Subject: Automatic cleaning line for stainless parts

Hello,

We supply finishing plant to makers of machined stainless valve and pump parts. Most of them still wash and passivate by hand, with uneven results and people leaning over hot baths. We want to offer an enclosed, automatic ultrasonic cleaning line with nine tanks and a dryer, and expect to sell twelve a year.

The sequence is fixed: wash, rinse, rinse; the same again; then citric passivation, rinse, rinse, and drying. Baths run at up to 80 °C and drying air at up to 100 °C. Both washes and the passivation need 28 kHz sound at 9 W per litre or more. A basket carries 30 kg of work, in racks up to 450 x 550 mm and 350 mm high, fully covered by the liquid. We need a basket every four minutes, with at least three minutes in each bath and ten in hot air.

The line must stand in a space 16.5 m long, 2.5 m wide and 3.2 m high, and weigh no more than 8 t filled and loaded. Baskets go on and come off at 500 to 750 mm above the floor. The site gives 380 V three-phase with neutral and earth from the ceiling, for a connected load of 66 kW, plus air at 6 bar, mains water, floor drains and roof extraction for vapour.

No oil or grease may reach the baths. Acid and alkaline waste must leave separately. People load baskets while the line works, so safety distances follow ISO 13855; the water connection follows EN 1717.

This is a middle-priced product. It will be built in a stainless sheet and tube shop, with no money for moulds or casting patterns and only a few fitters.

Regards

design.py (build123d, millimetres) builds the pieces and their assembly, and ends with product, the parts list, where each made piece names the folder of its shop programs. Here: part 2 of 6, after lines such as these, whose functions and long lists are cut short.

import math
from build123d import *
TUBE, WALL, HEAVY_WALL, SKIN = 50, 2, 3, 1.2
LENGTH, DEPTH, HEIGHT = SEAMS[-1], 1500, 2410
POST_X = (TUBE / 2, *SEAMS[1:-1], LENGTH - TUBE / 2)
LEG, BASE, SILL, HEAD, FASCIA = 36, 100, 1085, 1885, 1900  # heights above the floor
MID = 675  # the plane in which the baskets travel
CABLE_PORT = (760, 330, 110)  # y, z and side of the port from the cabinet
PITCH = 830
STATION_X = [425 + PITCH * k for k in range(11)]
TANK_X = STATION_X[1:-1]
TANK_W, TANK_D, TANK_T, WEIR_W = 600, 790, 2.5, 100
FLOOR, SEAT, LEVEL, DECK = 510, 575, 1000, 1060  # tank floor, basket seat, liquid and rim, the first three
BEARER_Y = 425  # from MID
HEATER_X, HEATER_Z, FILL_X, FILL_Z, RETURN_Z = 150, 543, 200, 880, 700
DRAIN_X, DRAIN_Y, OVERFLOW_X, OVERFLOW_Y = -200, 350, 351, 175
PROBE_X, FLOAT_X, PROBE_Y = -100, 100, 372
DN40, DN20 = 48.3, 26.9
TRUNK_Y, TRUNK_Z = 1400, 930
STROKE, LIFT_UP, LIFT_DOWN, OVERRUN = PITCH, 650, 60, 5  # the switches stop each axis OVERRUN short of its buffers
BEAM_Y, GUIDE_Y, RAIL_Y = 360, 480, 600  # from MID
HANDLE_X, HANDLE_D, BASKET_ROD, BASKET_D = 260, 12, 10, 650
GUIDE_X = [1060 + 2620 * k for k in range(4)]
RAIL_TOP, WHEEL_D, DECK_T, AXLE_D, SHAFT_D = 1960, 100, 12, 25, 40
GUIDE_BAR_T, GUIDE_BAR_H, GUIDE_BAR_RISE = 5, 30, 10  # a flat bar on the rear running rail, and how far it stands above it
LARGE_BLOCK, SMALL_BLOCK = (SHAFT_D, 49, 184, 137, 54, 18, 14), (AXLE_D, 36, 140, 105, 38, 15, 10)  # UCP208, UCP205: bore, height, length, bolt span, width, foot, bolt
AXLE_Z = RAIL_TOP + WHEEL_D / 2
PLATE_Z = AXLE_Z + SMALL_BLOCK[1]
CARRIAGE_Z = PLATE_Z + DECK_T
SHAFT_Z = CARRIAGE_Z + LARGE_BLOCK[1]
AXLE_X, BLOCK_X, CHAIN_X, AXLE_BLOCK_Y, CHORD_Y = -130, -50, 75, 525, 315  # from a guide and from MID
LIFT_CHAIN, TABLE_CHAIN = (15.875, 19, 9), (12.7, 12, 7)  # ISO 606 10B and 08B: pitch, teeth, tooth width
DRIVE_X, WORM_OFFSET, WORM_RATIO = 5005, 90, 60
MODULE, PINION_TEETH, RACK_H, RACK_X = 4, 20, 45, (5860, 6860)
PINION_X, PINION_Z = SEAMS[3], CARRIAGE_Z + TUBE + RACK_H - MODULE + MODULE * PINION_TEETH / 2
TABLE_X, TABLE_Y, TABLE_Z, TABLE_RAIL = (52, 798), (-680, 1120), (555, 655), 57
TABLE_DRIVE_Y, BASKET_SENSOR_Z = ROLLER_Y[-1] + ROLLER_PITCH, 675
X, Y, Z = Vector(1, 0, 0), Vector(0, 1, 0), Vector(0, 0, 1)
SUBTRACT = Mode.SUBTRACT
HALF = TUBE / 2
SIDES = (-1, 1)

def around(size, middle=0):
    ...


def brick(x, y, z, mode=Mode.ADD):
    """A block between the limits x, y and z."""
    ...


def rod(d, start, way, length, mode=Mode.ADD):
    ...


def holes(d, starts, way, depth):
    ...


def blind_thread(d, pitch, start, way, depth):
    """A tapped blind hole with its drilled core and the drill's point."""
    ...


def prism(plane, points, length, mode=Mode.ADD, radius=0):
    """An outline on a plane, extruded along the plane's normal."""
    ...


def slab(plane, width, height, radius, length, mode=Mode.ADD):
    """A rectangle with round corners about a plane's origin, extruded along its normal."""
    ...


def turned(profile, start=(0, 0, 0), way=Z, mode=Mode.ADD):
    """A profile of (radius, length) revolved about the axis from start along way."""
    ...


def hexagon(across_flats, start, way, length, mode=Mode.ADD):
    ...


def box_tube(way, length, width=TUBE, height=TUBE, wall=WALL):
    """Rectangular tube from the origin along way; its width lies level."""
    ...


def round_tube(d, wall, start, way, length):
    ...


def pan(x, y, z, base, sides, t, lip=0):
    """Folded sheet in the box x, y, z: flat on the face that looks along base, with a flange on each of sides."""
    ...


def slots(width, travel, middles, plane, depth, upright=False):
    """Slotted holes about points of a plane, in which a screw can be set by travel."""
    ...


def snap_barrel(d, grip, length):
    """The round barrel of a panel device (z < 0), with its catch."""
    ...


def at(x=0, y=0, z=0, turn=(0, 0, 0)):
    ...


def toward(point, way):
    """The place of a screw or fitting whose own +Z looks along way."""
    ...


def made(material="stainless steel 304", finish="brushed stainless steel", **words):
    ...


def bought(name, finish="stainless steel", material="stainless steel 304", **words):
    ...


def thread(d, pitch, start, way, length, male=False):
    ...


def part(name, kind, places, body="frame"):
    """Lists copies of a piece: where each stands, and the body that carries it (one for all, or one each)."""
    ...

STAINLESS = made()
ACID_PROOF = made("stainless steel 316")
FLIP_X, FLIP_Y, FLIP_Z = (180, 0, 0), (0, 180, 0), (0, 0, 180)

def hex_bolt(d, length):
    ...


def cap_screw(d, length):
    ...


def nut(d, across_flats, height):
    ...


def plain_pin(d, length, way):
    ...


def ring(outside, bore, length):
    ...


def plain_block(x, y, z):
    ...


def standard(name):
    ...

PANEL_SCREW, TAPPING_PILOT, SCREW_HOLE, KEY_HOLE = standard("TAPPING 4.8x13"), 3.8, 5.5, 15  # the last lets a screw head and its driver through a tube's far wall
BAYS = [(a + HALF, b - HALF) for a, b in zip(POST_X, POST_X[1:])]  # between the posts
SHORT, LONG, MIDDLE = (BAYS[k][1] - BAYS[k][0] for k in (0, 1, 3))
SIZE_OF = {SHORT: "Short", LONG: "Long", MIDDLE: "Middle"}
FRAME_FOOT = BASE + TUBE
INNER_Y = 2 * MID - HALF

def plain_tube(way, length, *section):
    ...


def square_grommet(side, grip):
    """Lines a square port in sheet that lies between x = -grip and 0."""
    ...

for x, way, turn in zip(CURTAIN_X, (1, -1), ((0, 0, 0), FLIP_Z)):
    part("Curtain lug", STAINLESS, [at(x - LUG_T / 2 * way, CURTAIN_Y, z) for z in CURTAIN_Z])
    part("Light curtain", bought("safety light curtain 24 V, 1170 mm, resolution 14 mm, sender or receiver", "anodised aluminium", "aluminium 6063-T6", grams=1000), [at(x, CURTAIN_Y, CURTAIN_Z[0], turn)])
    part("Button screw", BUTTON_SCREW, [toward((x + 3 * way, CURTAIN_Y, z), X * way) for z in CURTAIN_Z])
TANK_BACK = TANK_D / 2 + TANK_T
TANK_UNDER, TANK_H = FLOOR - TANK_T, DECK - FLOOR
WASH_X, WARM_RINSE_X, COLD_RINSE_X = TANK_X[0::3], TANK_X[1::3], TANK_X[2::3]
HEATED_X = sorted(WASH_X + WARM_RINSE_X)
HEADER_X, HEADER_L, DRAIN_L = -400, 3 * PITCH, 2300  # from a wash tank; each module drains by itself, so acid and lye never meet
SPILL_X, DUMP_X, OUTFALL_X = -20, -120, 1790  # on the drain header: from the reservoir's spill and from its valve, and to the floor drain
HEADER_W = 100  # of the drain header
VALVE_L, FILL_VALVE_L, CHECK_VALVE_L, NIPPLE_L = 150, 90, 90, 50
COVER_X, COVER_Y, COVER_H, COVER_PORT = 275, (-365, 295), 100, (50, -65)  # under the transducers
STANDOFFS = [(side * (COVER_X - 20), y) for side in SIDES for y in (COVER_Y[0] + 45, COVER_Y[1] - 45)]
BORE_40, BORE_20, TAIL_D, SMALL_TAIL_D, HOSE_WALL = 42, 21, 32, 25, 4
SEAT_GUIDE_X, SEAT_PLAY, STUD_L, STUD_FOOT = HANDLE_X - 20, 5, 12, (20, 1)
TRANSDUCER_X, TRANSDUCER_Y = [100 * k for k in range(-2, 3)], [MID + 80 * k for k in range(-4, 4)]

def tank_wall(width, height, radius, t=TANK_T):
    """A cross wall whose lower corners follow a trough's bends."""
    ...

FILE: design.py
def make_seat_guide():
    """Four of them, each welded to floor and wall, keep a seated basket within SEAT_PLAY of the hooks' line."""
    top, wall = SEAT - FLOOR + 75, (TANK_D - BASKET_D) / 2 - SEAT_PLAY
    with BuildPart() as guide:
        prism(Plane.YZ.offset(-TANK_T / 2), [(0, 0), (wall - 10, 0), (wall, 10), (wall, top), (30, top), (0, top - 60)], TANK_T)
    return guide.part


def pipe(length):
    with BuildPart() as tube:
        round_tube(DN40, 3, (0, 0, 0), Z, length)
    return tube.part


def barbs(d, end):
    """(radius, length) of a hose tail that ends at end."""
    return [(d / 2, end - 35), *((d / 2 + rise, end - 9 * k) for k in (3, 2, 1) for rise in (0, 0.8)), (d / 2 - 0.5, end)]


def hose_tail(base, d):
    bore = d / 2 - 3
    with BuildPart() as tail:
        turned([(bore, 0), (base / 2, 0), (base / 2, NIPPLE_L - 35), *barbs(d, NIPPLE_L), (bore, NIPPLE_L)])
    return tail.part


def make_hose_nipple():
    return hose_tail(DN40, TAIL_D)


def make_drain_nipple():
    return hose_tail(DN20, SMALL_TAIL_D)


def make_outfall_pipe():
    return pipe(NIPPLE_L)


def make_drop_pipe():
    return pipe(TANK_UNDER - VALVE_L - FRAME_FOOT - TUBE)


def ball_valve(d, bore, length):
    with BuildPart() as valve:
        turned([(bore / 2, 0), (d / 2, 0), (d / 2, 0.25 * length), (0.75 * d, 0.3 * length), (0.75 * d, 0.7 * length), (d / 2, 0.75 * length), (d / 2, length), (bore / 2, length)])
        rod(14, (0.6 * d, 0, length / 2), X, 0.6 * d)
        brick((1.2 * d, 1.2 * d + 4), around(18), (-0.1 * length + 12, 0.6 * length))
    return valve.part


def make_drain_valve():
    return ball_valve(DN40, BORE_40, VALVE_L)


def make_fill_valve():
    return ball_valve(DN20, BORE_20, FILL_VALVE_L)


def make_reservoir_valve():
    return make_fill_valve()


def check_valve(tail):
    """Its weld end stands on z = 0."""
    bore, shoulder = tail / 2 - 3, CHECK_VALVE_L - 35
    with BuildPart() as valve:
        turned([(bore, 0), (DN40 / 2, 0), (DN40 / 2, 15), (28, 15), (28, shoulder), *barbs(tail, CHECK_VALVE_L), (bore, CHECK_VALVE_L)])
    return valve.part


def make_check_valve():
    return check_valve(SMALL_TAIL_D)


def make_spill_valve():
    return check_valve(TAIL_D)


def make_backflow_preventer():
    with BuildPart() as valve:
        turned([(9.5, 0), (DN20 / 2, 0), (DN20 / 2, 30), (27, 40), (27, 165), *barbs(SMALL_TAIL_D, 200), (9.5, 200)], way=X)
        turned([(0, -25), (16, -25), (16, -70), (30, -110), (0, -110)], (100, 0, 0))  # relief valve and its funnel
    return valve.part


def make_probe_socket():
    with BuildPart() as socket:
        round_tube(24, 7, (0, 0, 0), -Z, 12)
    return socket.part


def make_heater_socket():
    with BuildPart() as socket:
        round_tube(44, 5.5, (0, 0, 0), Z, 22)
    return socket.part


def make_heater():
    with BuildPart() as heater:
        turned([(0, -600), (11, -600), (11, -18), (16.5, -18), (16.5, 0), (0, 0)])
        hexagon(46, (0, 0, 0), Z, 14)
        rod(56, (0, 0, 14), Z, 55)
    return heater.part


def make_temperature_probe():
    with BuildPart() as probe:
        turned([(0, -300), (3, -300), (3, -14), (5, -14), (5, 0), (0, 0)])
        hexagon(17, (0, 0, 0), Z, 18)
    return probe.part


def make_level_probe():
    with BuildPart() as probe:
        turned([(0, -130), (4, -130), (4, -14), (5, -14), (5, 0), (12, 0), (12, 22), (0, 22)])
    return probe.part


def make_transducer():
    """Front mass, two piezo rings, back mass and bolt, as sold."""
    with BuildPart() as stack:
        turned([(0, 0), (29.5, 0), (29.5, -6), (19, -32), (17.5, -32), (17.5, -44), (19, -44), (19, -60), (8, -60), (8, -68), (0, -68)])
        holes(10, [(0, 0, 0)], -Z, STUD_L + 3)
        holes(STUD_FOOT[0] + 2, [(0, 0, 0)], -Z, STUD_FOOT[1] + 1)
    return stack.part


def make_transducer_stud():
    """Its flat foot spreads the transducer's pull over the thin floor, and lies in a recess of the transducer's face."""
    with BuildPart() as stud:
        rod(STUD_FOOT[0], (0, 0, 0), -Z, STUD_FOOT[1])
        rod(10, (0, 0, 0), -Z, STUD_L)
    return stud.part


def make_transducer_cover():
    """Shuts in the live electrodes; it hangs clear of the tank's floor, so that it doesn't damp it."""
    bottom = -COVER_H - SKIN
    with BuildPart() as cover:
        pan(around(2 * COVER_X), COVER_Y, (bottom, -1), -Z, (-X, X, -Y, Y), SKIN)
        holes(6.6, [(*spot, bottom) for spot in STANDOFFS], Z, SKIN)
        holes(32.5, [(COVER_PORT[0], COVER_Y[1], COVER_PORT[1])], -Y, SKIN)
    return cover.part


def make_cover_standoff():
    with BuildPart() as standoff:
        rod(16, (0, 0, 0), Z, COVER_H)
        holes(6, [(0, 0, 0)], Z, 15)
    return standoff.part


def make_cover_screw():
    return cap_screw(6, 12)


def cable_entry(d, bore, height, grip):
    with BuildPart() as fitting:
        snap_barrel(d, grip, 12)
        rod(d + 10, (0, 0, 0), Z, height)
        holes(bore, [(0, 0, -12)], Z, height + 12)
    return fitting.part


def make_cover_grommet():
    return cable_entry(32.1, 26, 4, SKIN)


def make_drain_header():
    inlets = [DRAIN_X + PITCH * k for k in range(3)] + [SPILL_X, OVERFLOW_X + PITCH]
    with BuildPart() as header:
        box_tube(X, DRAIN_L, HEADER_W, TUBE, HEAVY_WALL)
        holes(BORE_20, [(DUMP_X - HEADER_X, HEADER_W / 2, 0)], -Y, HEAVY_WALL)
        holes(BORE_40, [(x - HEADER_X, 0, HALF) for x in inlets], -Z, HEAVY_WALL)
        holes(BORE_40, [(OUTFALL_X - HEADER_X, 0, -HALF)], Z, HEAVY_WALL)
    return header.part


def make_fill_header():
    with BuildPart() as header:
        box_tube(X, HEADER_L, 40, 40)
        holes(BORE_20, [(FILL_X - HEADER_X + PITCH * k, -20, 0) for k in range(3)], Y, WALL)
    return header.part


def header_cap(width, height, bore=0):
    with BuildPart() as cap:
        slab(Plane.YZ, width, height, 3, 3)
        holes(bore, [(0, 0, 0)] * bool(bore), X, 3)
    return cap.part


def make_drain_cap():
    return header_cap(HEADER_W, TUBE)


def make_fill_cap():
    return header_cap(40, 40)


def make_inlet_cap():
    return header_cap(56, 56, BORE_20)


BACK_Y = MID + TANK_BACK
FILL_Y = BACK_Y + FILL_VALVE_L + 20
part("Heated trough", ACID_PROOF, [at(x, MID, TANK_UNDER) for x in HEATED_X])
part("Rinse trough", ACID_PROOF, [at(x, MID, TANK_UNDER) for x in COLD_RINSE_X])
part("Tank end", ACID_PROOF, [at(x + u, MID, TANK_UNDER) for x in TANK_X for u in (-TANK_W / 2 - TANK_T, TANK_W / 2 + WEIR_W)])
part("Weir", ACID_PROOF, [at(x + TANK_W / 2, MID, FLOOR) for x in HEATED_X])
part("High weir", ACID_PROOF, [at(x + TANK_W / 2, MID, FLOOR) for x in COLD_RINSE_X])
part("Tank rim", ACID_PROOF, [at(x, MID, DECK - TANK_T) for x in TANK_X])
part("Basket seat", ACID_PROOF, [at(x + side * (HANDLE_X + 15), MID, FLOOR, (0, 0, 90 - 90 * side)) for x in TANK_X for side in SIDES])
part("Seat guide", ACID_PROOF, [at(x + u * SEAT_GUIDE_X, MID + v * (BASKET_D / 2 + SEAT_PLAY), FLOOR, (0, 0, 90 - 90 * v)) for x in TANK_X for u in SIDES for v in SIDES])
HOSE_TAIL = bought(f"weld-on barbed hose tail {TAIL_D}, DN40 base", material="stainless steel 316")
part("Hose nipple", HOSE_TAIL, [toward((x + OVERFLOW_X, MID + OVERFLOW_Y, TANK_UNDER), -Z) for x in TANK_X] + [toward((x, BACK_Y, RETURN_Z), Y) for x in WARM_RINSE_X]
     + [toward((x + u, MID + DRAIN_Y, FRAME_FOOT + TUBE), Z) for x in WASH_X for u in (SPILL_X, OVERFLOW_X + PITCH)])
part("Outfall pipe", ACID_PROOF, [toward((x + OUTFALL_X, MID + DRAIN_Y, FRAME_FOOT), -Z) for x in WASH_X])
# A check valve keeps each wash tank from running back into its reservoir when the pump stops.
part("Check valve", bought(f"spring check valve, weld end DN40, hose tail {SMALL_TAIL_D}", material="stainless steel 316", grams=700), [toward((x, BACK_Y, RETURN_Z), Y) for x in WASH_X])
# No bath can run back into the fill header: each fill valve has a check valve in it. The building's water comes through a backflow preventer to EN 1717.
INLET_X = WASH_X[-1] + HEADER_X + HEADER_L
part("Backflow preventer", bought(f"backflow preventer type BA, weld end DN20, hose tail {SMALL_TAIL_D}", material="stainless steel 316", grams=1800), [at(INLET_X + 3, FILL_Y, FILL_Z)])
part("Inlet cap", ACID_PROOF, [at(INLET_X, FILL_Y, FILL_Z)])
part("Drain valve", bought("three-piece weld-end ball valve DN40", material="stainless steel 316", grams=1900), [at(x + DRAIN_X, MID + DRAIN_Y, TANK_UNDER - VALVE_L) for x in TANK_X])
part("Fill valve", bought("three-piece weld-end ball valve DN20 with spring check valve", material="stainless steel 316", grams=600), [at(x + FILL_X, BACK_Y, FILL_Z, (-90, 0, 0)) for x in TANK_X])
part("Drop pipe", ACID_PROOF, [at(x + DRAIN_X, MID + DRAIN_Y, FRAME_FOOT + TUBE) for x in TANK_X])
part("Drain header", ACID_PROOF, [at(x + HEADER_X, MID + DRAIN_Y, FRAME_FOOT + HALF) for x in WASH_X])
part("Fill header", ACID_PROOF, [at(x + HEADER_X, FILL_Y, FILL_Z) for x in WASH_X])
part("Drain cap", ACID_PROOF, [at(x + HEADER_X + u, MID + DRAIN_Y, FRAME_FOOT + HALF) for x in WASH_X for u in (-3, DRAIN_L)])
part("Fill cap", ACID_PROOF, [at(WASH_X[0] + HEADER_X - 3, FILL_Y, FILL_Z)])
HEATERS = [(x + side * HEATER_X, BACK_Y, HEATER_Z) for x in HEATED_X for side in SIDES]
part("Heater socket", bought("weld socket M33 x 2", material="stainless steel 316", threads=[thread(33, 2, (0, 0, 22), -Z, 22)]), [toward(spot, Y) for spot in HEATERS])
part("Heater", bought("screw-plug immersion heater 380 V 3 kW with gasket, cable glands, thermostat and thermal cut-out", material="stainless steel 316", grams=1100,
                      threads=[thread(33, 2, (0, 0, 0), -Z, 18, male=True)]), [toward(Vector(spot) + Y * 22, Y) for spot in HEATERS])
PROBE_THREAD = [thread(10, 1, (0, 0, 0), -Z, 14, male=True)]
PROBES = {"Temperature probe": "Pt100 probe M10 x 1, 300 mm", "Level probe": "level switch M10 x 1, 24 V", "Basket probe": "diffuse light switch M10 x 1, 24 V, range 300 mm, for 150 C"}


def probes(name, spots, sheet):
    """Probes that stand on a sheet, each in a socket that is welded under it."""
    part("Probe socket", bought("weld socket M10 x 1", material="stainless steel 316", threads=[thread(10, 1, (0, 0, 0), -Z, 12)]), [at(x, y, z - sheet) for x, y, z in spots])
    part(name, bought(PROBES[name], material="stainless steel 316", grams=90, threads=PROBE_THREAD), [at(*spot) for spot in spots])


for name, u in zip(PROBES, (PROBE_X, FLOAT_X)):
    probes(name, [(x + u, MID + PROBE_Y, DECK) for x in TANK_X], TANK_T)
TRANSDUCERS = [at(x + u, y, TANK_UNDER) for x in WASH_X for u in TRANSDUCER_X for y in TRANSDUCER_Y]  # each is screwed onto its stud over a film of epoxy
part("Transducer stud", bought(f"flanged weld stud M10 x 1 x {STUD_L}", material="stainless steel 316", threads=[thread(10, 1, (0, 0, -STUD_L), Z, STUD_L - STUD_FOOT[1], male=True)]), TRANSDUCERS)
part("Transducer", bought("ultrasonic transducer 28 kHz 60 W", "aluminium", "aluminium 6061-T6", grams=480, threads=[thread(10, 1, (0, 0, -STUD_FOOT[1] - 1), -Z, STUD_L + 1)]), TRANSDUCERS)
part("Cover standoff", bought("weld-on standoff 16 x 100, M6", threads=[thread(6, 1, (0, 0, 0), Z, 15)]), [at(x + u, MID + v, TANK_UNDER - COVER_H) for x in WASH_X for u, v in STANDOFFS])
part("Transducer cover", STAINLESS, [at(x, MID, TANK_UNDER) for x in WASH_X])
part("Cover screw", standard("ISO4762 M6x12"), [toward((x + u, MID + v, TANK_UNDER - COVER_H - SKIN), -Z) for x in WASH_X for u, v in STANDOFFS])
part("Cover grommet", bought("snap-in grommet 32", "black plastic", "PA6"), [toward((x + COVER_PORT[0], MID + COVER_Y[1], TANK_UNDER + COVER_PORT[1]), Y) for x in WASH_X])


# ---------------------------------------------------------------- aprons, splash sheets and cable trunk

APRON_T, APRON_W = 1.5, MID - BEARER_Y - TUBE - 1
GUARD_X, GUARD_Y, GUARD_TOP = (1070, 1950), (85, 115), 1260
TRUNK_X, TRUNK_L, TRUNK_COUNT = 255, 1270, 7


def apron(length):
    with BuildPart() as sheet:
        brick((0, length), (0, APRON_W), (0, APRON_T))
    return sheet.part


def make_long_apron():
    return apron(LONG)


def make_middle_apron():
    return apron(MIDDLE)


def make_splash_guard():
    with BuildPart() as guard:
        pan(GUARD_X, GUARD_Y, (0, GUARD_TOP - DECK), -Y, (-X, X, Z), APRON_T)
    return guard.part


def make_splash_wall():
    with BuildPart() as wall:
        pan((HALF, POST_X[1]), (0, 20), (TABLE_Z[0], DECK), -Y, (Z,), APRON_T)
        holes(12.5, [(STATION_X[0], 0, BASKET_SENSOR_Z)], Y, APRON_T)
    return wall.part


def trunk(length):
    with BuildPart() as channel:
        pan((0, length), around(100), (0, 80), -Z, (-Y, Y), SKIN)
    return channel.part


def make_cable_trunk():
    return trunk(TRUNK_L)


for left, right in BAYS[1:-1]:
    part(f"{SIZE_OF[right - left]} apron", STAINLESS, [at(left, y, DECK - TANK_T) for y in (TUBE, MID + BEARER_Y + 1)])
part("Splash guard", STAINLESS, [at(0, 0, DECK - TANK_T + APRON_T)])
part("Splash wall", STAINLESS, [at(0, MID + BEARER_Y + HALF)])
part("Cable trunk", STAINLESS, [at(TRUNK_X + k * TRUNK_L, TRUNK_Y, TRUNK_Z) for k in range(TRUNK_COUNT)])


# ---------------------------------------------------------------- filter loops and generators

SKID_X, SKID_Y, SKID_T = (100, 1300), 1290, 8  # from a wash tank
SKID_Z = FRAME_FOOT + SKID_T
RESERVOIR_X, RESERVOIR, RESERVOIR_T, OUTLET_Z, SPILL_Z, BRIDGE_X = 370, (500, 280, 300), 2, 70, 255, 520
RESERVOIR_INLET_Z, RESERVOIR_DRAIN = 180, (100, 18)  # the drain's y and z
PUMP_X, FILTER_X, FILTER_Y, UNIT_BOLTS = 850, 1160, 1370, 55
SHELF_Z, SHELF_Y, GENERATOR_X, RISER = (170, 420, 640), (MID + BEARER_Y + HALF + 25, DEPTH - TUBE - 2), (410, 720), (150, 1380)


def make_pump_skid():
    with BuildPart() as skid:
        brick(SKID_X, around(300), (0, SKID_T))
        holes(8, [(PUMP_X + 40, side * UNIT_BOLTS, 0) for side in SIDES] + [(FILTER_X + side * (UNIT_BOLTS + 20), FILTER_Y - SKID_Y, 0) for side in SIDES], Z, SKID_T)
    return skid.part


def make_reservoir():
    with BuildPart() as tank:
        pan(around(RESERVOIR[0]), around(RESERVOIR[1]), (0, RESERVOIR[2]), -Z, (-X, X), RESERVOIR_T)
        holes(BORE_40, [(RESERVOIR[0] / 2, 0, OUTLET_Z)], -X, RESERVOIR_T)
        holes(BORE_40, [(-RESERVOIR[0] / 2, 0, SPILL_Z)], X, RESERVOIR_T)
        holes(BORE_20, [(-RESERVOIR[0] / 2, *RESERVOIR_DRAIN)], X, RESERVOIR_T)
    return tank.part


def make_reservoir_end():
    return tank_wall(RESERVOIR[0], RESERVOIR[2], 2 * RESERVOIR_T, RESERVOIR_T)


def make_reservoir_front():
    with BuildPart() as wall:
        add(make_reservoir_end())
        holes(BORE_40, [(0, OVERFLOW_X - RESERVOIR_X, RESERVOIR_INLET_Z)], X, RESERVOIR_T)
    return wall.part


def make_probe_bridge():
    """Lies across a reservoir, and carries the switch that keeps its pump from running dry."""
    with BuildPart() as bridge:
        brick(around(80), around(RESERVOIR[1] + 2 * RESERVOIR_T), (0, TANK_T))
        holes(10.5, [(0, 0, 0)], Z, TANK_T)
    return bridge.part


def make_pump():
    with BuildPart() as pump:
        turned([(13, -110), *((r, -z) for r, z in reversed(barbs(TAIL_D, 110))), (TAIL_D / 2, -70), (55, -70), (55, -20), (45, -20), (45, 0), (52, 0), (52, 150), (40, 165), (0, 165), (0, -40), (13, -40)], (0, 0, OUTLET_Z), X)
        turned([(0, 0), (SMALL_TAIL_D / 2, 0), *barbs(SMALL_TAIL_D, 95), (0, 95)], (-45, 0, OUTLET_Z))
        holes(18, [(-45, 0, OUTLET_Z)], Z, 95)
        brick((10, 70), around(60), (0, OUTLET_Z))
        brick((10, 70), around(2 * UNIT_BOLTS + 30), (0, 6))
        brick((60, 120), around(60), (OUTLET_Z, OUTLET_Z + 80))
        holes(9, [(40, side * UNIT_BOLTS, 0) for side in SIDES], Z, 6)
    return pump.part


def make_filter():
    with BuildPart() as housing:
        turned([(0, 0), (45, 0), (52, 30), (52, 330), (62, 330), (62, 350), (40, 375), (8, 375), (8, 390), (0, 390)])
        rod(50, (0, -10, 410), Y, 20)  # gauge
        brick(around(2 * UNIT_BOLTS + 70), around(40), (0, 6))
        for z in (70, 300):
            turned([(0, 40), (SMALL_TAIL_D / 2, 40), *barbs(SMALL_TAIL_D, 85), (0, 85)], (0, 0, z), -X)
            holes(18, [(0, 0, z)], -X, 85)
        rod(90, (0, 0, 40), Z, 290, SUBTRACT)
        holes(9, [(side * (UNIT_BOLTS + 20), 0, 0) for side in SIDES], Z, 6)
    return housing.part


def make_unit_bolt():
    return hex_bolt(8, 16)


def make_generator_shelf():
    with BuildPart() as shelf:
        pan(BAYS[0], SHELF_Y, (-20, 0), Z, (-X, X, -Y, Y), APRON_T)
        slab(Plane((*RISER, 0)), CABLE_PORT[2], CABLE_PORT[2], 10, -APRON_T, SUBTRACT)
    return shelf.part


def make_shelf_grommet():
    return square_grommet(CABLE_PORT[2], APRON_T)


def make_generator():
    with BuildPart() as case:
        slab(Plane.XZ.offset(-120), 280, 140, 5, 240)
        brick((-110, 10), (117, 120), (-10, 40), SUBTRACT)  # display and keys
        for side in SIDES:
            for k in range(6):
                brick((side * 138, side * 140), around(6, -90 + 14 * k), around(80), SUBTRACT)
    return case.part


part("Cross tube", STAINLESS, [at(x + u, TUBE, BASE + HALF) for x in WASH_X for u in (SKID_X[0] + HALF, SKID_X[1] - HALF)])
part("Pump skid", STAINLESS, [at(x, SKID_Y, FRAME_FOOT) for x in WASH_X])
part("Reservoir", ACID_PROOF, [at(x + RESERVOIR_X, SKID_Y, SKID_Z) for x in WASH_X])
for name, side in zip(("Reservoir front", "Reservoir end"), SIDES):
    part(name, ACID_PROOF, [at(x + RESERVOIR_X, SKID_Y + side * RESERVOIR[1] / 2, SKID_Z, (0, 0, 90 * side)) for x in WASH_X])
RESERVOIR_SIDES, RESERVOIR_FRONT_Y = around(RESERVOIR[0], RESERVOIR_X), SKID_Y - RESERVOIR[1] / 2 - RESERVOIR_T
part("Hose nipple", HOSE_TAIL, [toward(spot, way) for x in WASH_X for spot, way in (((x + RESERVOIR_SIDES[1], SKID_Y, SKID_Z + OUTLET_Z), X), ((x + OVERFLOW_X, RESERVOIR_FRONT_Y, SKID_Z + RESERVOIR_INLET_Z), -Y))])
# The flap shuts when a tank is dumped into the drain header, so that no waste comes up the spill hose.
part("Spill valve", bought(f"flap check valve, weld end DN40, hose tail {TAIL_D}", material="stainless steel 316", grams=600), [toward((x + RESERVOIR_SIDES[0], SKID_Y, SKID_Z + SPILL_Z), -X) for x in WASH_X])
part("Reservoir valve", bought("three-piece weld-end ball valve DN20", material="stainless steel 316", grams=550),
     [at(x + RESERVOIR_SIDES[0], SKID_Y + RESERVOIR_DRAIN[0], SKID_Z + RESERVOIR_DRAIN[1], (0, -90, 0)) for x in WASH_X])
# A hose takes what that valve lets out to the drain header's rear wall. Its two tails, from a wash tank: place and way.
DUMP_TAILS = [(Vector(RESERVOIR_SIDES[0] - FILL_VALVE_L, SKID_Y + RESERVOIR_DRAIN[0], SKID_Z + RESERVOIR_DRAIN[1]), -X), (Vector(DUMP_X, MID + DRAIN_Y + HEADER_W / 2, FRAME_FOOT + HALF), Y)]
part("Drain nipple", bought(f"weld-on barbed hose tail {SMALL_TAIL_D}, DN20 base", material="stainless steel 316"), [toward(spot + X * x, way) for x in WASH_X for spot, way in DUMP_TAILS])
BRIDGE_TOP = SKID_Z + RESERVOIR[2] + TANK_T
part("Probe bridge", ACID_PROOF, [at(x + BRIDGE_X, SKID_Y, BRIDGE_TOP - TANK_T) for x in WASH_X])
probes("Level probe", [(x + BRIDGE_X, SKID_Y, BRIDGE_TOP) for x in WASH_X], TANK_T)
part("Pump", bought("magnetic-drive pump 380 V 180 W, 40 L/min", "#2c4f8f paint", "PP-GF30", grams=6500), [at(x + PUMP_X, SKID_Y, SKID_Z) for x in WASH_X])
part("Filter", bought("10-inch cartridge filter 5 um with gauge", material="stainless steel 316", grams=4500), [at(x + FILTER_X, FILTER_Y, SKID_Z) for x in WASH_X])
part("Unit bolt", standard("ISO4017 M8x16"), [at(x + u, y, SKID_Z + 6) for x in WASH_X for side in SIDES
                                              for u, y in ((PUMP_X + 40, SKID_Y + side * UNIT_BOLTS), (FILTER_X + side * (UNIT_BOLTS + 20), FILTER_Y))])
part("Generator shelf", STAINLESS, [at(z=z) for z in SHELF_Z])
part("Shelf grommet", bought("cable grommet 110 x 110 for 1.5 mm", "black rubber", "rubber EPDM"), [at(*RISER, z, (0, -90, 0)) for z in SHELF_Z[1:]])
part("Generator", bought("ultrasonic generator 220 V 1200 W, 28 kHz", "light grey paint", "steel DC01", grams=9000), [at(x, 1285, z + 70) for z in SHELF_Z for x in GENERATOR_X])


# ---------------------------------------------------------------- bought drive parts

MOTOR_PAINT = "#3f6fa8 paint"
COLLAR, LOCK_SCREW = 12, standard("ISO4026 M6x10")
COARSE = {6: 1, 8: 1.25, 10: 1.5, 12: 1.75}


def pitch_radius(chain):
    return chain[0] / 2 / math.sin(math.pi / chain[1])


def tip_radius(chain):
    return round(pitch_radius(chain) + 0.28 * chain[0], 1)


def sprocket_teeth(chain):
    """A toothed plate across the X axis."""
    pitch, teeth, width = chain
    root, tip = pitch_radius(chain) - 0.32 * pitch, tip_radius(chain)
    corners = [(r, math.tau * (k + share) / teeth) for k in range(teeth) for r, share in ((root, -0.3), (tip, -0.07), (tip, 0.07), (root, 0.3))]
    prism(Plane.YZ.offset(-width / 2), [(r * math.sin(a), r * math.cos(a)) for r, a in corners], width)


def chain_loop(chain, span):
    """A roller chain round two like sprockets on X, span apart along Z; its links are drawn as one band."""
    pitch, _, width = chain
    with BuildPart() as loop:
        for inner, outer, across, mode in ((*around(0.92 * pitch, pitch_radius(chain)), width + 7, Mode.ADD), (10, tip_radius(chain), width + 0.2, SUBTRACT)):
            with BuildSketch(Plane.YZ):
                with Locations((0, span / 2)):
                    SlotCenterToCenter(span, 2 * outer, rotation=90)
                    SlotCenterToCenter(span, 2 * inner, rotation=90, mode=SUBTRACT)
            extrude(amount=across / 2, both=True, mode=mode)
    return loop.part

def pillow_block(size):
    """The housing of a pillow block whose shaft runs along X."""
    bore, height, length, span, width, foot, bolt = size
    with BuildPart() as housing:
        brick(around(width), around(length), (-height, foot - height))
        brick(around(0.6 * width), around(1.8 * height), (-height, 0))
        rod(2 * height - 2, (-0.3 * width, 0, 0), X, 0.6 * width)
        holes(1.6 * bore + 0.1, [(-width, 0, 0)], X, 2 * width)
        holes(1.6 * bore + 6, [(x, 0, 0) for x in (-1.3 * width, 0.3 * width)], X, width)
        holes(bolt + 3, [(0, side * span / 2, -height) for side in SIDES], Z, foot)
    return housing.part


def bearing_insert(size):
    bore, width = size[0], size[4]
    inner, outer, half = bore / 2 + 0.02, 0.8 * bore, 0.3 * width
    with BuildPart() as insert:
        turned([(inner, -half - COLLAR), (outer + 2, -half - COLLAR), (outer + 2, -half - 0.1), (outer, -half - 0.1), (outer, half + 0.1), (outer + 2, half + 0.1), (outer + 2, half + 3), (inner, half + 3)], way=X)
        holes(6, [(lock_x(size), 0, 0)], Z, bore)
    return insert.part


def lock_x(size):
    """Where the set screw sits in an insert's collar."""
    return -0.3 * size[4] - COLLAR + 4.5


def bearing_kinds(name, size, housing_grams, insert_grams):
    lock = thread(6, 1, (lock_x(size), 0, 0.8 * size[0] + 2), -Z, 0.3 * size[0] + 2)
    return bought(name, "#2f6b4a paint", "cast iron", grams=housing_grams), bought(name, "steel", "bearing steel 100Cr6", grams=insert_grams, threads=[lock])


def lock_screw(place, size, body):
    part("Lock screw", LOCK_SCREW, [place * at(lock_x(size), 0, size[0] / 2 + 10)], body)


def worm_case(foot, offset, width, motor_d, motor_l, wheel):
    """A worm box with its output on X, and its motor, if any, toward -Y, offset above."""
    half = round(0.9 * foot) if foot < 90 else 100
    with BuildSketch(Plane((0, 0, (offset * 1.5 - foot) / 2), x_dir=Y, z_dir=X)) as outline:
        RectangleRounded(2 * half, offset * 1.5 + foot, 0.12 * foot)
    extrude(outline.sketch, width / 2, both=True)
    if motor_l:
        r = motor_d / 2
        turned([(0, 0), (0.55 * r, 0), (0.55 * r, 0.06 * motor_l), (r, 0.06 * motor_l), (r, 0.1 * motor_l), (0.9 * r, 0.1 * motor_l), (0.9 * r, 0.62 * motor_l),
                (r, 0.62 * motor_l), (r, 0.95 * motor_l), (0.85 * r, motor_l), (0, motor_l)], (0, -half, offset), -Y)
        brick(around(r), around(r, -half - 0.35 * motor_l), (offset, offset + 1.35 * r))  # terminal box
    holes(wheel + 1, [(-width / 6 - 0.1, 0, 0)], X, width / 3 + 0.2)


def worm_output(d, start, end, width, wheel, keys):
    """The output shaft of a worm box with its wheel and its keys (DIN 6885), which stand at +Z."""
    with BuildPart() as shaft:
        rod(d, (start, 0, 0), X, end - start)
        rod(wheel, (-width / 6, 0, 0), X, width / 3)
        for span, key in keys:
            brick(span, around(key), (0, d / 2 + 3))
    return shaft.part


def make_block_housing():
    return pillow_block(LARGE_BLOCK)


def make_block_insert():
    return bearing_insert(LARGE_BLOCK)


def make_axle_housing():
    return pillow_block(SMALL_BLOCK)


def make_axle_insert():
    return bearing_insert(SMALL_BLOCK)


def make_block_bolt():
    return hex_bolt(14, 35)


def make_block_washer():
    return ring(28, 15, WASHER_T)


def make_axle_bolt():
    return hex_bolt(10, 25)


def make_cross_pin():
    return plain_pin(PIN_D, HUB_D, Z)


def make_lock_screw():
    return plain_pin(6, 10, -Z)


def make_set_screw():
    return plain_pin(8, 10, -Z)


def make_sensor():
    with BuildPart() as sensor:
        rod(12, (0, 0, 0), Z, 60)
    return sensor.part


def make_sensor_nut():
    return nut(12, 18, 6)


LARGE_HOUSING, LARGE_INSERT = bearing_kinds("pillow block bearing UCP208", LARGE_BLOCK, 1300, 650)
SMALL_HOUSING, SMALL_INSERT = bearing_kinds("pillow block bearing UCP205", SMALL_BLOCK, 600, 200)
SENSOR = bought("inductive proximity switch M12 x 1, 24 V, range 8 mm", "nickel", "brass C360", grams=40, threads=[thread(12, 1, (0, 0, 0), Z, 60, male=True)])
SENSOR_NUT = standard("ISO4035 M12x1")
BOLT_M10, SET_SCREW, CROSS_PIN = standard("ISO4017 M10x25"), standard("ISO4026 M8x10"), standard("ISO2338 10x60")
BLOCK_WASHER, WASHER_T = standard("ISO7089 M14"), 2.5
HUB_D, PIN_D, PIN_SEAT, KEY_W, KEY_DEPTH = 60, 10, 9.97, 8, 4


# ---------------------------------------------------------------- carriage

CHORD_X = (GUIDE_X[0] - 200, GUIDE_X[-1] + 50)
CHORD_L = (CHORD_X[1] - CHORD_X[0]) / 2
RACK_BOLTS = (100, 560, 900)
PLATE_END, GUIDE_HOLE, TRAY_DEPTH = 62, 20, 20  # a guide can be set 4 to any side in its hole
RACK_TRAY_X = (RACK_X[0] - 40, RACK_X[1] + 40)
TIE_X, REDUCER_FOOT, REDUCER_W = 125, SHAFT_Z - CARRIAGE_Z + TUBE, 130
REDUCER_BOLTS = [(u * 50, v * 60) for u in SIDES for v in SIDES]
STOP_T, RAIL_BUFFER, SWITCH_T, SWITCH_GAP, WHEEL_SWITCH_Z, CREEP = 20, 40, 6, 4, 30, 60
SIDE_NAME = {-1: "front", 1: "rear"}


def make_chord():
    return plain_tube(X, CHORD_L, TUBE, TUBE, HEAVY_WALL)


def make_rack_chord():
    with BuildPart() as chord:
        box_tube(X, CHORD_L, TUBE, TUBE, HEAVY_WALL)
        for d, z in ((KEY_HOLE, -HALF), (9, HALF - HEAVY_WALL)):
            holes(d, [(RACK_X[0] + u - CHORD_X[0] - CHORD_L, 0, z) for u in RACK_BOLTS], Z, HEAVY_WALL)
    return chord.part


def make_carriage_tie():
    return plain_tube(Y, 2 * CHORD_Y - TUBE)


def make_drive_tie():
    return plain_tube(Y, 2 * RAIL_Y - TUBE)


def make_guide_plate():
    """Carries a guide shaft, a line shaft bearing above and an axle bearing below. Y points to the middle of the line."""
    inner, axle = GUIDE_Y - CHORD_Y + HALF, GUIDE_Y - AXLE_BLOCK_Y
    with BuildPart() as plate:
        prism(Plane.XY, [(-205, -70), (-80, -70), (-80, -92), (PLATE_END, -92), (PLATE_END, inner + 10), (-205, inner + 10)], DECK_T, radius=6)
        holes(GUIDE_HOLE, [(0, 0, 0)], Z, DECK_T)
        holes(LARGE_BLOCK[6], [(BLOCK_X, side * LARGE_BLOCK[3] / 2, 0) for side in SIDES], Z, DECK_T)
        holes(10, [(AXLE_X + side * SMALL_BLOCK[3] / 2, axle, 0) for side in SIDES], Z, DECK_T)
    return plate.part


def make_reducer_plate():
    with BuildPart() as plate:
        slab(Plane.XY, 2 * TIE_X + TUBE, 180, 6, 10)
        holes(11, [(*spot, 0) for spot in REDUCER_BOLTS], Z, 10)
    return plate.part


def drip_tray(x, y):
    """Keeps grease and oil out of the baths; its corners are welded shut."""
    with BuildPart() as tray:
        pan(x, y, (-TRAY_DEPTH, 0), -Z, (-X, X, -Y, Y), SKIN)
    return tray.part


def make_rack_tray():
    return drip_tray(RACK_TRAY_X, (-40, HANGER_Y + HANGER_T + TRAVERSE_W + 20 - RACK_Y))  # under the whole traverse reducer too


def make_drive_tray():
    return drip_tray(around(2 * TIE_X - 10), around(2 * GUIDE_Y - 150))


def make_tray_hanger():
    return plain_block(around(3), around(40), (-DECK_T - 15, 0))


WHEEL = dict(tread=36, cheek=5, hub=16, hub_d=45)
WHEEL_BORE = AXLE_D + 0.04
GROOVE_PLAY, GROOVE_CLEAR, GROOVE_LEAD = 1, 3, 1  # beside the guide bar, above it, and the chamfer of the mouth
GROOVE_W, GROOVE_ROOT_D = GUIDE_BAR_T + 2 * GROOVE_PLAY, WHEEL_D - 2 * (GUIDE_BAR_RISE + GROOVE_CLEAR)
GROOVE_SPAN = (WHEEL["hub"] + WHEEL["cheek"], WHEEL["hub"] + WHEEL["cheek"] + GROOVE_W)  # from the hub's end
WHEEL_Y = RAIL_Y - HALF + GROOVE_PLAY  # where the tread starts


def wheel_profile():
    """(radius, length) from the hub's end, which looks to the middle of the line."""
    hub, end = WHEEL["hub"], GROOVE_SPAN[1] + WHEEL["tread"]
    return [(WHEEL["hub_d"] / 2 - 1, 0), (WHEEL["hub_d"] / 2, 1), (WHEEL["hub_d"] / 2, hub), (WHEEL_D / 2 - 1, hub), (WHEEL_D / 2, hub + 1), (WHEEL_D / 2, end - 1), (WHEEL_D / 2 - 1, end)]


def bored(profile, bore):
    """Closes an outer profile round a bore with a lead-in at each end."""
    start, end = profile[0][1], profile[-1][1]
    return [*profile, (bore / 2 + 0.5, end), (bore / 2, end - 0.5), (bore / 2, start + 0.5), (bore / 2 + 0.5, start)]


def make_wheel():
    """Has no flange. On the rear rail its groove straddles the guide bar; on the front rail it runs as a flat wheel, free sideways, whatever the gauge."""
    (start, end), rim, root = GROOVE_SPAN, WHEEL_D / 2, GROOVE_ROOT_D / 2
    with BuildPart() as wheel:
        turned(bored(wheel_profile(), WHEEL_BORE))
        turned([(rim, start - GROOVE_LEAD), (rim - GROOVE_LEAD, start), (root, start), (root, end), (rim - GROOVE_LEAD, end), (rim, end + GROOVE_LEAD)], mode=SUBTRACT)
        holes(8, [(0, 0, WHEEL["hub"] / 2)], X, WHEEL["hub_d"])
    return wheel.part


def make_axle():
    with BuildPart() as axle:
        rod(AXLE_D, (0, -WHEEL_Y - WHEEL["tread"], 0), Y, 2 * (WHEEL_Y + WHEEL["tread"]))
    return axle.part


def make_stop_block():
    with BuildPart() as block:
        brick((0, STOP_T), around(40), (0, WHEEL_D / 2 + 25))
        holes(8, [(0, 0, WHEEL_D / 2)], X, STOP_T)
    return block.part


def make_switch_plate():
    with BuildPart() as plate:
        brick(around(CREEP + 40), around(SWITCH_T), (0, WHEEL_D))
        holes(12.5, [(x, -SWITCH_T / 2, WHEEL_D / 2 + WHEEL_SWITCH_Z) for x in around(CREEP)], Y, SWITCH_T)
    return plate.part


def make_rail_buffer():
    with BuildPart() as buffer:
        turned([(0, -12), (4, -12), (4, 0), (RAIL_BUFFER / 2, 0), (RAIL_BUFFER / 2, RAIL_BUFFER), (0, RAIL_BUFFER)])
    return buffer.part


part("Guide plate", STAINLESS, [at(x, MID + side * GUIDE_Y, CARRIAGE_Z if side > 0 else PLATE_Z, (90 + 90 * side, 0, 0)) for side in SIDES for x in GUIDE_X], "carriage")
CHORDS = [at(CHORD_X[0] + k * CHORD_L, MID + side * CHORD_Y, CARRIAGE_Z + HALF) for side in SIDES for k in (0, 1)]
part("Rack chord", STAINLESS, [CHORDS.pop(1)], "carriage")
part("Chord", STAINLESS, CHORDS, "carriage")
part("Carriage tie", STAINLESS, [at(x + u, MID - CHORD_Y + HALF, CARRIAGE_Z + HALF) for x in GUIDE_X for u in (-170, 15)], "carriage")
part("Drive tie", STAINLESS, [at(DRIVE_X + u * TIE_X, MID - RAIL_Y + HALF, CARRIAGE_Z - HALF) for u in SIDES], "carriage")
part("Reducer plate", STAINLESS, [at(DRIVE_X, MID + side * GUIDE_Y, CARRIAGE_Z - TUBE - 10) for side in SIDES], "carriage")
part("Drive tray", STAINLESS, [at(DRIVE_X, MID, CARRIAGE_Z - TUBE - 10)], "carriage")
part("Rack tray", STAINLESS, [at(0, MID - CHORD_Y, PLATE_Z)], "carriage")
part("Tray hanger", STAINLESS, [at(x + side * 1.5, MID - CHORD_Y, CARRIAGE_Z) for x, side in zip(RACK_TRAY_X, SIDES)], "carriage")
for k, x in enumerate((x + AXLE_X for x in GUIDE_X), 1):
    part("Axle", STAINLESS, [at(x, MID, AXLE_Z)], f"axle {k}")
    for side in SIDES:
        hub = MID + side * (WHEEL_Y - GROOVE_SPAN[1])
        block = at(x, MID + side * AXLE_BLOCK_Y, AXLE_Z, (180, 0, -90 * side))
        part("Wheel", made("steel C45", "zinc steel"), [Plane((x, hub, AXLE_Z), x_dir=-Z, z_dir=Y * side).location], f"axle {k}")
        part("Set screw", SET_SCREW, [toward((x, hub + side * WHEEL["hub"] / 2, AXLE_Z - AXLE_D / 2 - 10), -Z)], f"axle {k}")
        part("Axle housing", SMALL_HOUSING, [block], "carriage")
        part("Axle insert", SMALL_INSERT, [block], f"axle {k}")
        lock_screw(block, SMALL_BLOCK, f"axle {k}")
        part("Axle bolt", BOLT_M10, [block * at(0, u * SMALL_BLOCK[3] / 2, SMALL_BLOCK[5] - SMALL_BLOCK[1]) for u in SIDES], "carriage")


def switch(name, kind, face, way, reach, thickness, body="frame"):
    """A switch whose face stands reach before its plate; way points to its lead. Two nuts set its gap."""
    part(name, kind, [toward(face, way)], body)
    part("Sensor nut", SENSOR_NUT, [toward(Vector(face) + way * reach, -way), toward(Vector(face) + way * (reach + thickness), way)], body)


# At each end the second axle's rear wheel passes two switches sideways: the first starts the creep, the second stops the carriage.
# Both stay covered there, so the PLC knows the station after any stop, and homes to it.
STROKE_ENDS = [(GUIDE_X[1] + AXLE_X - STROKE * (end < 0), end) for end in SIDES]
WHEEL_EDGE = math.sqrt((WHEEL_D / 2) ** 2 - WHEEL_SWITCH_Z ** 2)
WHEEL_SWITCHES = [[(x + end * u, MID + WHEEL_Y + WHEEL["tread"] + SWITCH_GAP, AXLE_Z + WHEEL_SWITCH_Z) for u in (WHEEL_EDGE - CREEP, WHEEL_EDGE)] for x, end in STROKE_ENDS]
for (x, end), faces in zip(STROKE_ENDS, WHEEL_SWITCHES):
    x += end * (OVERRUN + WHEEL_D / 2 + RAIL_BUFFER)
    for y in (MID + side * (RAIL_Y - 5) for side in SIDES):
        part("Stop block", STAINLESS, [at(x - STOP_T * (end < 0), y, RAIL_TOP)])
        part("Rail buffer", bought("rubber buffer 40 x 40 with stud M8", "black rubber", "rubber NR", threads=[thread(8, 1.25, (0, 0, 0), -Z, 12, male=True)]), [toward((x, y, AXLE_Z), -X * end)])
    part("Switch plate", STAINLESS, [at(faces[0][0] + end * CREEP / 2, INNER_Y, RAIL_TOP)])
    for face in faces:
        switch("Sensor", SENSOR, face, Y, INNER_Y - SWITCH_T / 2 - face[1], SWITCH_T)


# ---------------------------------------------------------------- traverse drive: a fixed gearmotor on the carriage's rack

PRESSURE_ANGLE, BACKLASH, FACE_WIDTH = math.radians(20), 0.2, 20
PINION_HUB, PINION_L, PINION_BORE, PINION_KEYWAY = 51, 38, 25, (8, 15.8)  # keyway to DIN 6885
RACK_Y, HANGER_Y, HANGER_T = MID - CHORD_Y, MID - CHORD_Y + 35, 10
TRAVERSE_W, FLANGE_PCD = 100, 115
FLANGE_BOLTS = [tuple(Vector(FLANGE_PCD / 2, 0).rotate(Axis.Z, angle))[:2] for angle in (-22.5, 67.5, 112.5, 202.5)]  # all above the rack and outside the pinion, where a key reaches them
TOOTH_PITCH = math.pi * MODULE
RACK_GAPS = [PINION_X - RACK_X[0] + k * TOOTH_PITCH for k in range(-4, 73)]


def make_rack():
    flank = lambda depth: TOOTH_PITCH / 4 - (depth - MODULE) * math.tan(PRESSURE_ANGLE)
    teeth = [(x + side * flank(depth), RACK_H - depth) for x in reversed(RACK_GAPS) for side, depth in ((1, 0), (1, 2.25 * MODULE), (-1, 2.25 * MODULE), (-1, 0))]
    length = RACK_X[1] - RACK_X[0]
    with BuildPart() as rack:
        prism(Plane.XZ.offset(-FACE_WIDTH / 2), [(0, 0), (length, 0), (length, RACK_H), *teeth, (0, RACK_H)], FACE_WIDTH)
        for x in RACK_BOLTS:
            blind_thread(8, COARSE[8], (x, 0, 0), Z, 18)
    return rack.part


def pinion_profile():
    tip = MODULE * (PINION_TEETH / 2 + 1)
    return [(PINION_HUB / 2 - 1, 0), (PINION_HUB / 2, 1), (PINION_HUB / 2, PINION_L - FACE_WIDTH), (tip, PINION_L - FACE_WIDTH), (tip, PINION_L)]


def make_pinion():
    pitch = MODULE * PINION_TEETH / 2
    base, root = pitch * math.cos(PRESSURE_ANGLE), pitch - 1.25 * MODULE
    involute = lambda r: math.tan(math.acos(min(base / r, 1))) - math.acos(min(base / r, 1))
    half_gap = lambda r: (TOOTH_PITCH / 2 + BACKLASH) / (2 * pitch) + involute(r) - involute(pitch) - 0.15 * max(base - r, 0) / r  # the last term is the hob's root fillet
    radii = [root + 2.4 * MODULE * k / 5 for k in range(6)]
    left, right = ([Vector(r, 0).rotate(Axis.Z, math.degrees(math.pi / PINION_TEETH + side * half_gap(r))) for r in radii] for side in SIDES)
    with BuildPart() as pinion:
        turned(bored(pinion_profile(), PINION_BORE))
        with BuildSketch(Plane.XY.offset(PINION_L)) as gaps:
            with BuildLine(mode=Mode.PRIVATE) as gap:
                Spline(left)
                Spline(right)
                Line(left[0], right[0])
                Line(left[-1], right[-1])
            with PolarLocations(0, PINION_TEETH):
                add(Face(gap.wire()))
        extrude(gaps.sketch, FACE_WIDTH, dir=-Z, mode=SUBTRACT)
        brick((0, PINION_KEYWAY[1]), around(PINION_KEYWAY[0]), (0, PINION_L), SUBTRACT)
        holes(8, [(0, 0, 9)], X, PINION_HUB)
    return pinion.part


def make_motor_hanger():
    top = HEIGHT - TUBE - PINION_Z
    with BuildPart() as hanger:
        prism(Plane.XZ.offset(-HANGER_T), [(-72, -62), (72, -62), (80, 80), (80, top), (-HALF, top), (-72, 80)], HANGER_T)
        holes(40, [(0, 0, 0)], Y, HANGER_T)
        slots(9, 6, FLANGE_BOLTS, Plane.XZ, -HANGER_T, upright=True)  # to set the mesh
    return hanger.part


def make_traverse_motor():
    with BuildPart() as case:
        worm_case(72, 63, TRAVERSE_W, 150, 320, 96)
        holes(25.1, [(-TRAVERSE_W / 2, 0, 0)], X, TRAVERSE_W - 8)
        holes(8, [(-TRAVERSE_W / 2, u, v) for u, v in FLANGE_BOLTS], X, 18)
    return case.part


def make_traverse_output():
    end = RACK_Y + FACE_WIDTH / 2 - PINION_L - HANGER_Y - HANGER_T - TRAVERSE_W / 2
    return worm_output(25, end, TRAVERSE_W / 2 - 10, TRAVERSE_W, 96, [((end, end + PINION_L), 8)])


def make_flange_screw():
    return cap_screw(8, 25)


def make_rack_bolt():
    return cap_screw(8, 16)


TRAVERSE_UNIT = "brake motor 380 V 0.75 kW with worm reducer 30:1"
TRAVERSE_AT = at(PINION_X, HANGER_Y + HANGER_T + TRAVERSE_W / 2, PINION_Z, (0, 0, 90))
part("Rack", made("steel C45", "blackened steel"), [at(RACK_X[0], RACK_Y, CARRIAGE_Z + TUBE)], "carriage")
part("Rack bolt", standard("ISO4762 M8x16"), [toward((RACK_X[0] + u, RACK_Y, CARRIAGE_Z + TUBE - HEAVY_WALL), -Z) for u in RACK_BOLTS], "carriage")
part("Motor hanger", STAINLESS, [at(PINION_X, HANGER_Y, PINION_Z)])
part("Middle rail", STAINLESS, [at(BAYS[3][0], HANGER_Y + HANGER_T / 2, HEIGHT - HALF)])  # takes the hanger's moment
part("Traverse motor", bought(TRAVERSE_UNIT, MOTOR_PAINT, "aluminium A380", grams=19000, threads=[thread(8, 1.25, (-TRAVERSE_W / 2, u, v), X, 18) for u, v in FLANGE_BOLTS]), [TRAVERSE_AT])
part("Traverse output", bought(TRAVERSE_UNIT, "steel", "steel C45", grams=2200), [TRAVERSE_AT], "pinion")
part("Flange screw", standard("ISO4762 M8x25"), [toward((PINION_X + u, HANGER_Y, PINION_Z + v), -Y) for u, v in FLANGE_BOLTS])
part("Pinion", made("steel C45", "blackened steel"), [Plane((PINION_X, RACK_Y + FACE_WIDTH / 2 - PINION_L, PINION_Z), x_dir=Z, z_dir=Y).location], "pinion")
part("Set screw", SET_SCREW, [at(PINION_X, RACK_Y + FACE_WIDTH / 2 - PINION_L + 9, PINION_Z + 15.5 + 10)], "pinion")


# ---------------------------------------------------------------- lift drive: one motor, two worm boxes, two line shafts that turn against each other

LIFT_MOTOR_L, WORM_WHEEL, WORM_D, ROTOR_D = 380, 139, 40, 24
OUTPUT_END, COUPLING_L, PIN_X = 130, 120, 20
SHAFT_GAP = OUTPUT_END + 4
LEFT_SHAFT, RIGHT_SHAFT = (GUIDE_X[0] + BLOCK_X - 35, DRIVE_X - SHAFT_GAP), (DRIVE_X + SHAFT_GAP, GUIDE_X[-1] + CHAIN_X + 45)
COUPLING_X, COUPLING_PIN = OUTPUT_END - COUPLING_L / 2 + 2, 92
SHAFT_PINS = [x + CHAIN_X + PIN_X for x in GUIDE_X] + [DRIVE_X + side * (COUPLING_X + COUPLING_PIN) for side in SIDES]
COUPLING_BORE, COUPLING_KEYWAY = SHAFT_D + 0.04, (12, SHAFT_D / 2 + 3.3)  # DIN 6885: width, and reach from the axis
MOTOR_END, WORM_END = -100 - LIFT_MOTOR_L - 45, -145  # shaft ends, from their box
CROSS_Y = (MID - GUIDE_Y - WORM_END + 2, MID + GUIDE_Y + MOTOR_END - 2)
CROSS_L, SLEEVE_L, KEY_L = CROSS_Y[1] - CROSS_Y[0], 80, 30
KEYWAYS = [(4, 4 + KEY_L), (CROSS_L - 4 - KEY_L, CROSS_L - 4)]


def lift_case(motor_length):
    with BuildPart() as case:
        worm_case(REDUCER_FOOT, WORM_OFFSET, REDUCER_W, 170, motor_length, WORM_WHEEL)
        holes(SHAFT_D + 0.1, [(-REDUCER_W / 2, 0, 0)], X, REDUCER_W)
        holes(ROTOR_D + 0.1, [(0, 85, WORM_OFFSET)], -Y, 185 + motor_length)
        holes(WORM_D + 1, [(0, 50.1, WORM_OFFSET)], -Y, 100.2)
        holes(85, [(0, -170, WORM_OFFSET)] * bool(motor_length), -Y, 130)
        holes(10, [(*spot, -REDUCER_FOOT) for spot in REDUCER_BOLTS], Z, 20)
    return case.part


def worm_shaft(end, rotor):
    with BuildPart() as shaft:
        rod(ROTOR_D, (0, 80, WORM_OFFSET), -Y, 80 - end)
        rod(WORM_D, (0, 50, WORM_OFFSET), -Y, 100)
        brick(around(8), (end, end + 35), (WORM_OFFSET, WORM_OFFSET + ROTOR_D / 2 + 3))
        if rotor:
            rod(84, (0, -175, WORM_OFFSET), -Y, 120)
    return shaft.part


def make_lift_motor():
    return lift_case(LIFT_MOTOR_L)


def make_lift_rotor():
    return worm_shaft(MOTOR_END, True)


def make_lift_output():
    return worm_output(SHAFT_D, -OUTPUT_END, OUTPUT_END, REDUCER_W, WORM_WHEEL, [((side * OUTPUT_END, side * (COUPLING_X + 2)), 12) for side in SIDES])


def make_front_reducer():
    return lift_case(0)


def make_front_worm():
    return worm_shaft(WORM_END, False)


def make_front_output():
    return make_lift_output()


def make_cross_shaft():
    with BuildPart() as shaft:
        rod(ROTOR_D, (0, 0, 0), X, CROSS_L)
        with BuildSketch(Plane.XY.offset(ROTOR_D / 2)):
            with Locations([(sum(span) / 2, 0) for span in KEYWAYS]):
                SlotOverall(KEY_L, KEY_W)
        extrude(amount=-KEY_DEPTH, mode=SUBTRACT)
    return shaft.part


def make_key():
    with BuildPart() as key:
        with BuildSketch():
            SlotOverall(KEY_L, KEY_W)
        extrude(amount=7)
    return key.part


def make_sleeve_coupling():
    with BuildPart() as sleeve:
        round_tube(50, 13, (-SLEEVE_L / 2, 0, 0), X, SLEEVE_L)
        brick(around(SLEEVE_L), around(8), (0, ROTOR_D / 2 + 3.3), SUBTRACT)
        holes(8, [(side * 20, 0, 0) for side in SIDES], Z, 25)
    return sleeve.part


def coupling_profile():
    return [(HUB_D / 2 - 1, 0), (HUB_D / 2, 1), (HUB_D / 2, COUPLING_L - 1), (HUB_D / 2 - 1, COUPLING_L)]


def make_shaft_coupling():
    """Keyed to a reducer's output, pinned to the shaft."""
    with BuildPart() as sleeve:
        turned(bored(coupling_profile(), COUPLING_BORE))
        brick((0, COUPLING_KEYWAY[1]), around(COUPLING_KEYWAY[0]), (0, COUPLING_L), SUBTRACT)
        holes(PIN_D, [(0, -HUB_D / 2, COUPLING_PIN)], Y, HUB_D)
    return sleeve.part


def shaft_pins(span):
    return [(x - span[0], -SHAFT_D / 2, 0) for x in SHAFT_PINS if span[0] < x < span[1]]


def line_shaft(span):
    with BuildPart() as shaft:
        rod(SHAFT_D, (0, 0, 0), X, span[1] - span[0])
        holes(PIN_SEAT, shaft_pins(span), Y, SHAFT_D)
    return shaft.part


def make_left_line_shaft():
    return line_shaft(LEFT_SHAFT)


def make_right_line_shaft():
    return line_shaft(RIGHT_SHAFT)


def make_lift_sprocket():
    with BuildPart() as sprocket:
        sprocket_teeth(LIFT_CHAIN)
        rod(HUB_D, (0, 0, 0), X, 32)
        holes(SHAFT_D, [(-10, 0, 0)], X, 50)
        holes(PIN_D, [(PIN_X, -HUB_D / 2, 0)], Y, HUB_D)
    return sprocket.part


LIFT_UNIT, FRONT_UNIT = "brake motor 380 V 1.5 kW with second shaft end and worm reducer 60:1", "worm reducer 60:1, size 90, left hand"
FOOT_THREADS = [thread(10, 1.5, (*spot, -REDUCER_FOOT), Z, 20) for spot in REDUCER_BOLTS]
REAR_BOX, FRONT_BOX = at(DRIVE_X, MID + GUIDE_Y, SHAFT_Z), at(DRIVE_X, MID - GUIDE_Y, SHAFT_Z, FLIP_Z)
WORM_Z = SHAFT_Z + WORM_OFFSET
part("Lift motor", bought(LIFT_UNIT, MOTOR_PAINT, "aluminium A380", grams=31000, threads=FOOT_THREADS), [REAR_BOX], "carriage")
part("Lift rotor", bought(LIFT_UNIT, "steel", "steel C45", grams=6500), [REAR_BOX], "lift rotor")
part("Lift output", bought(LIFT_UNIT, "steel", "steel C45", grams=5500), [REAR_BOX], "rear shaft")
part("Front reducer", bought(FRONT_UNIT, MOTOR_PAINT, "aluminium A380", grams=8500, threads=FOOT_THREADS), [FRONT_BOX], "carriage")
part("Front worm", bought(FRONT_UNIT, "steel", "steel C45", grams=1400), [FRONT_BOX], "lift rotor")
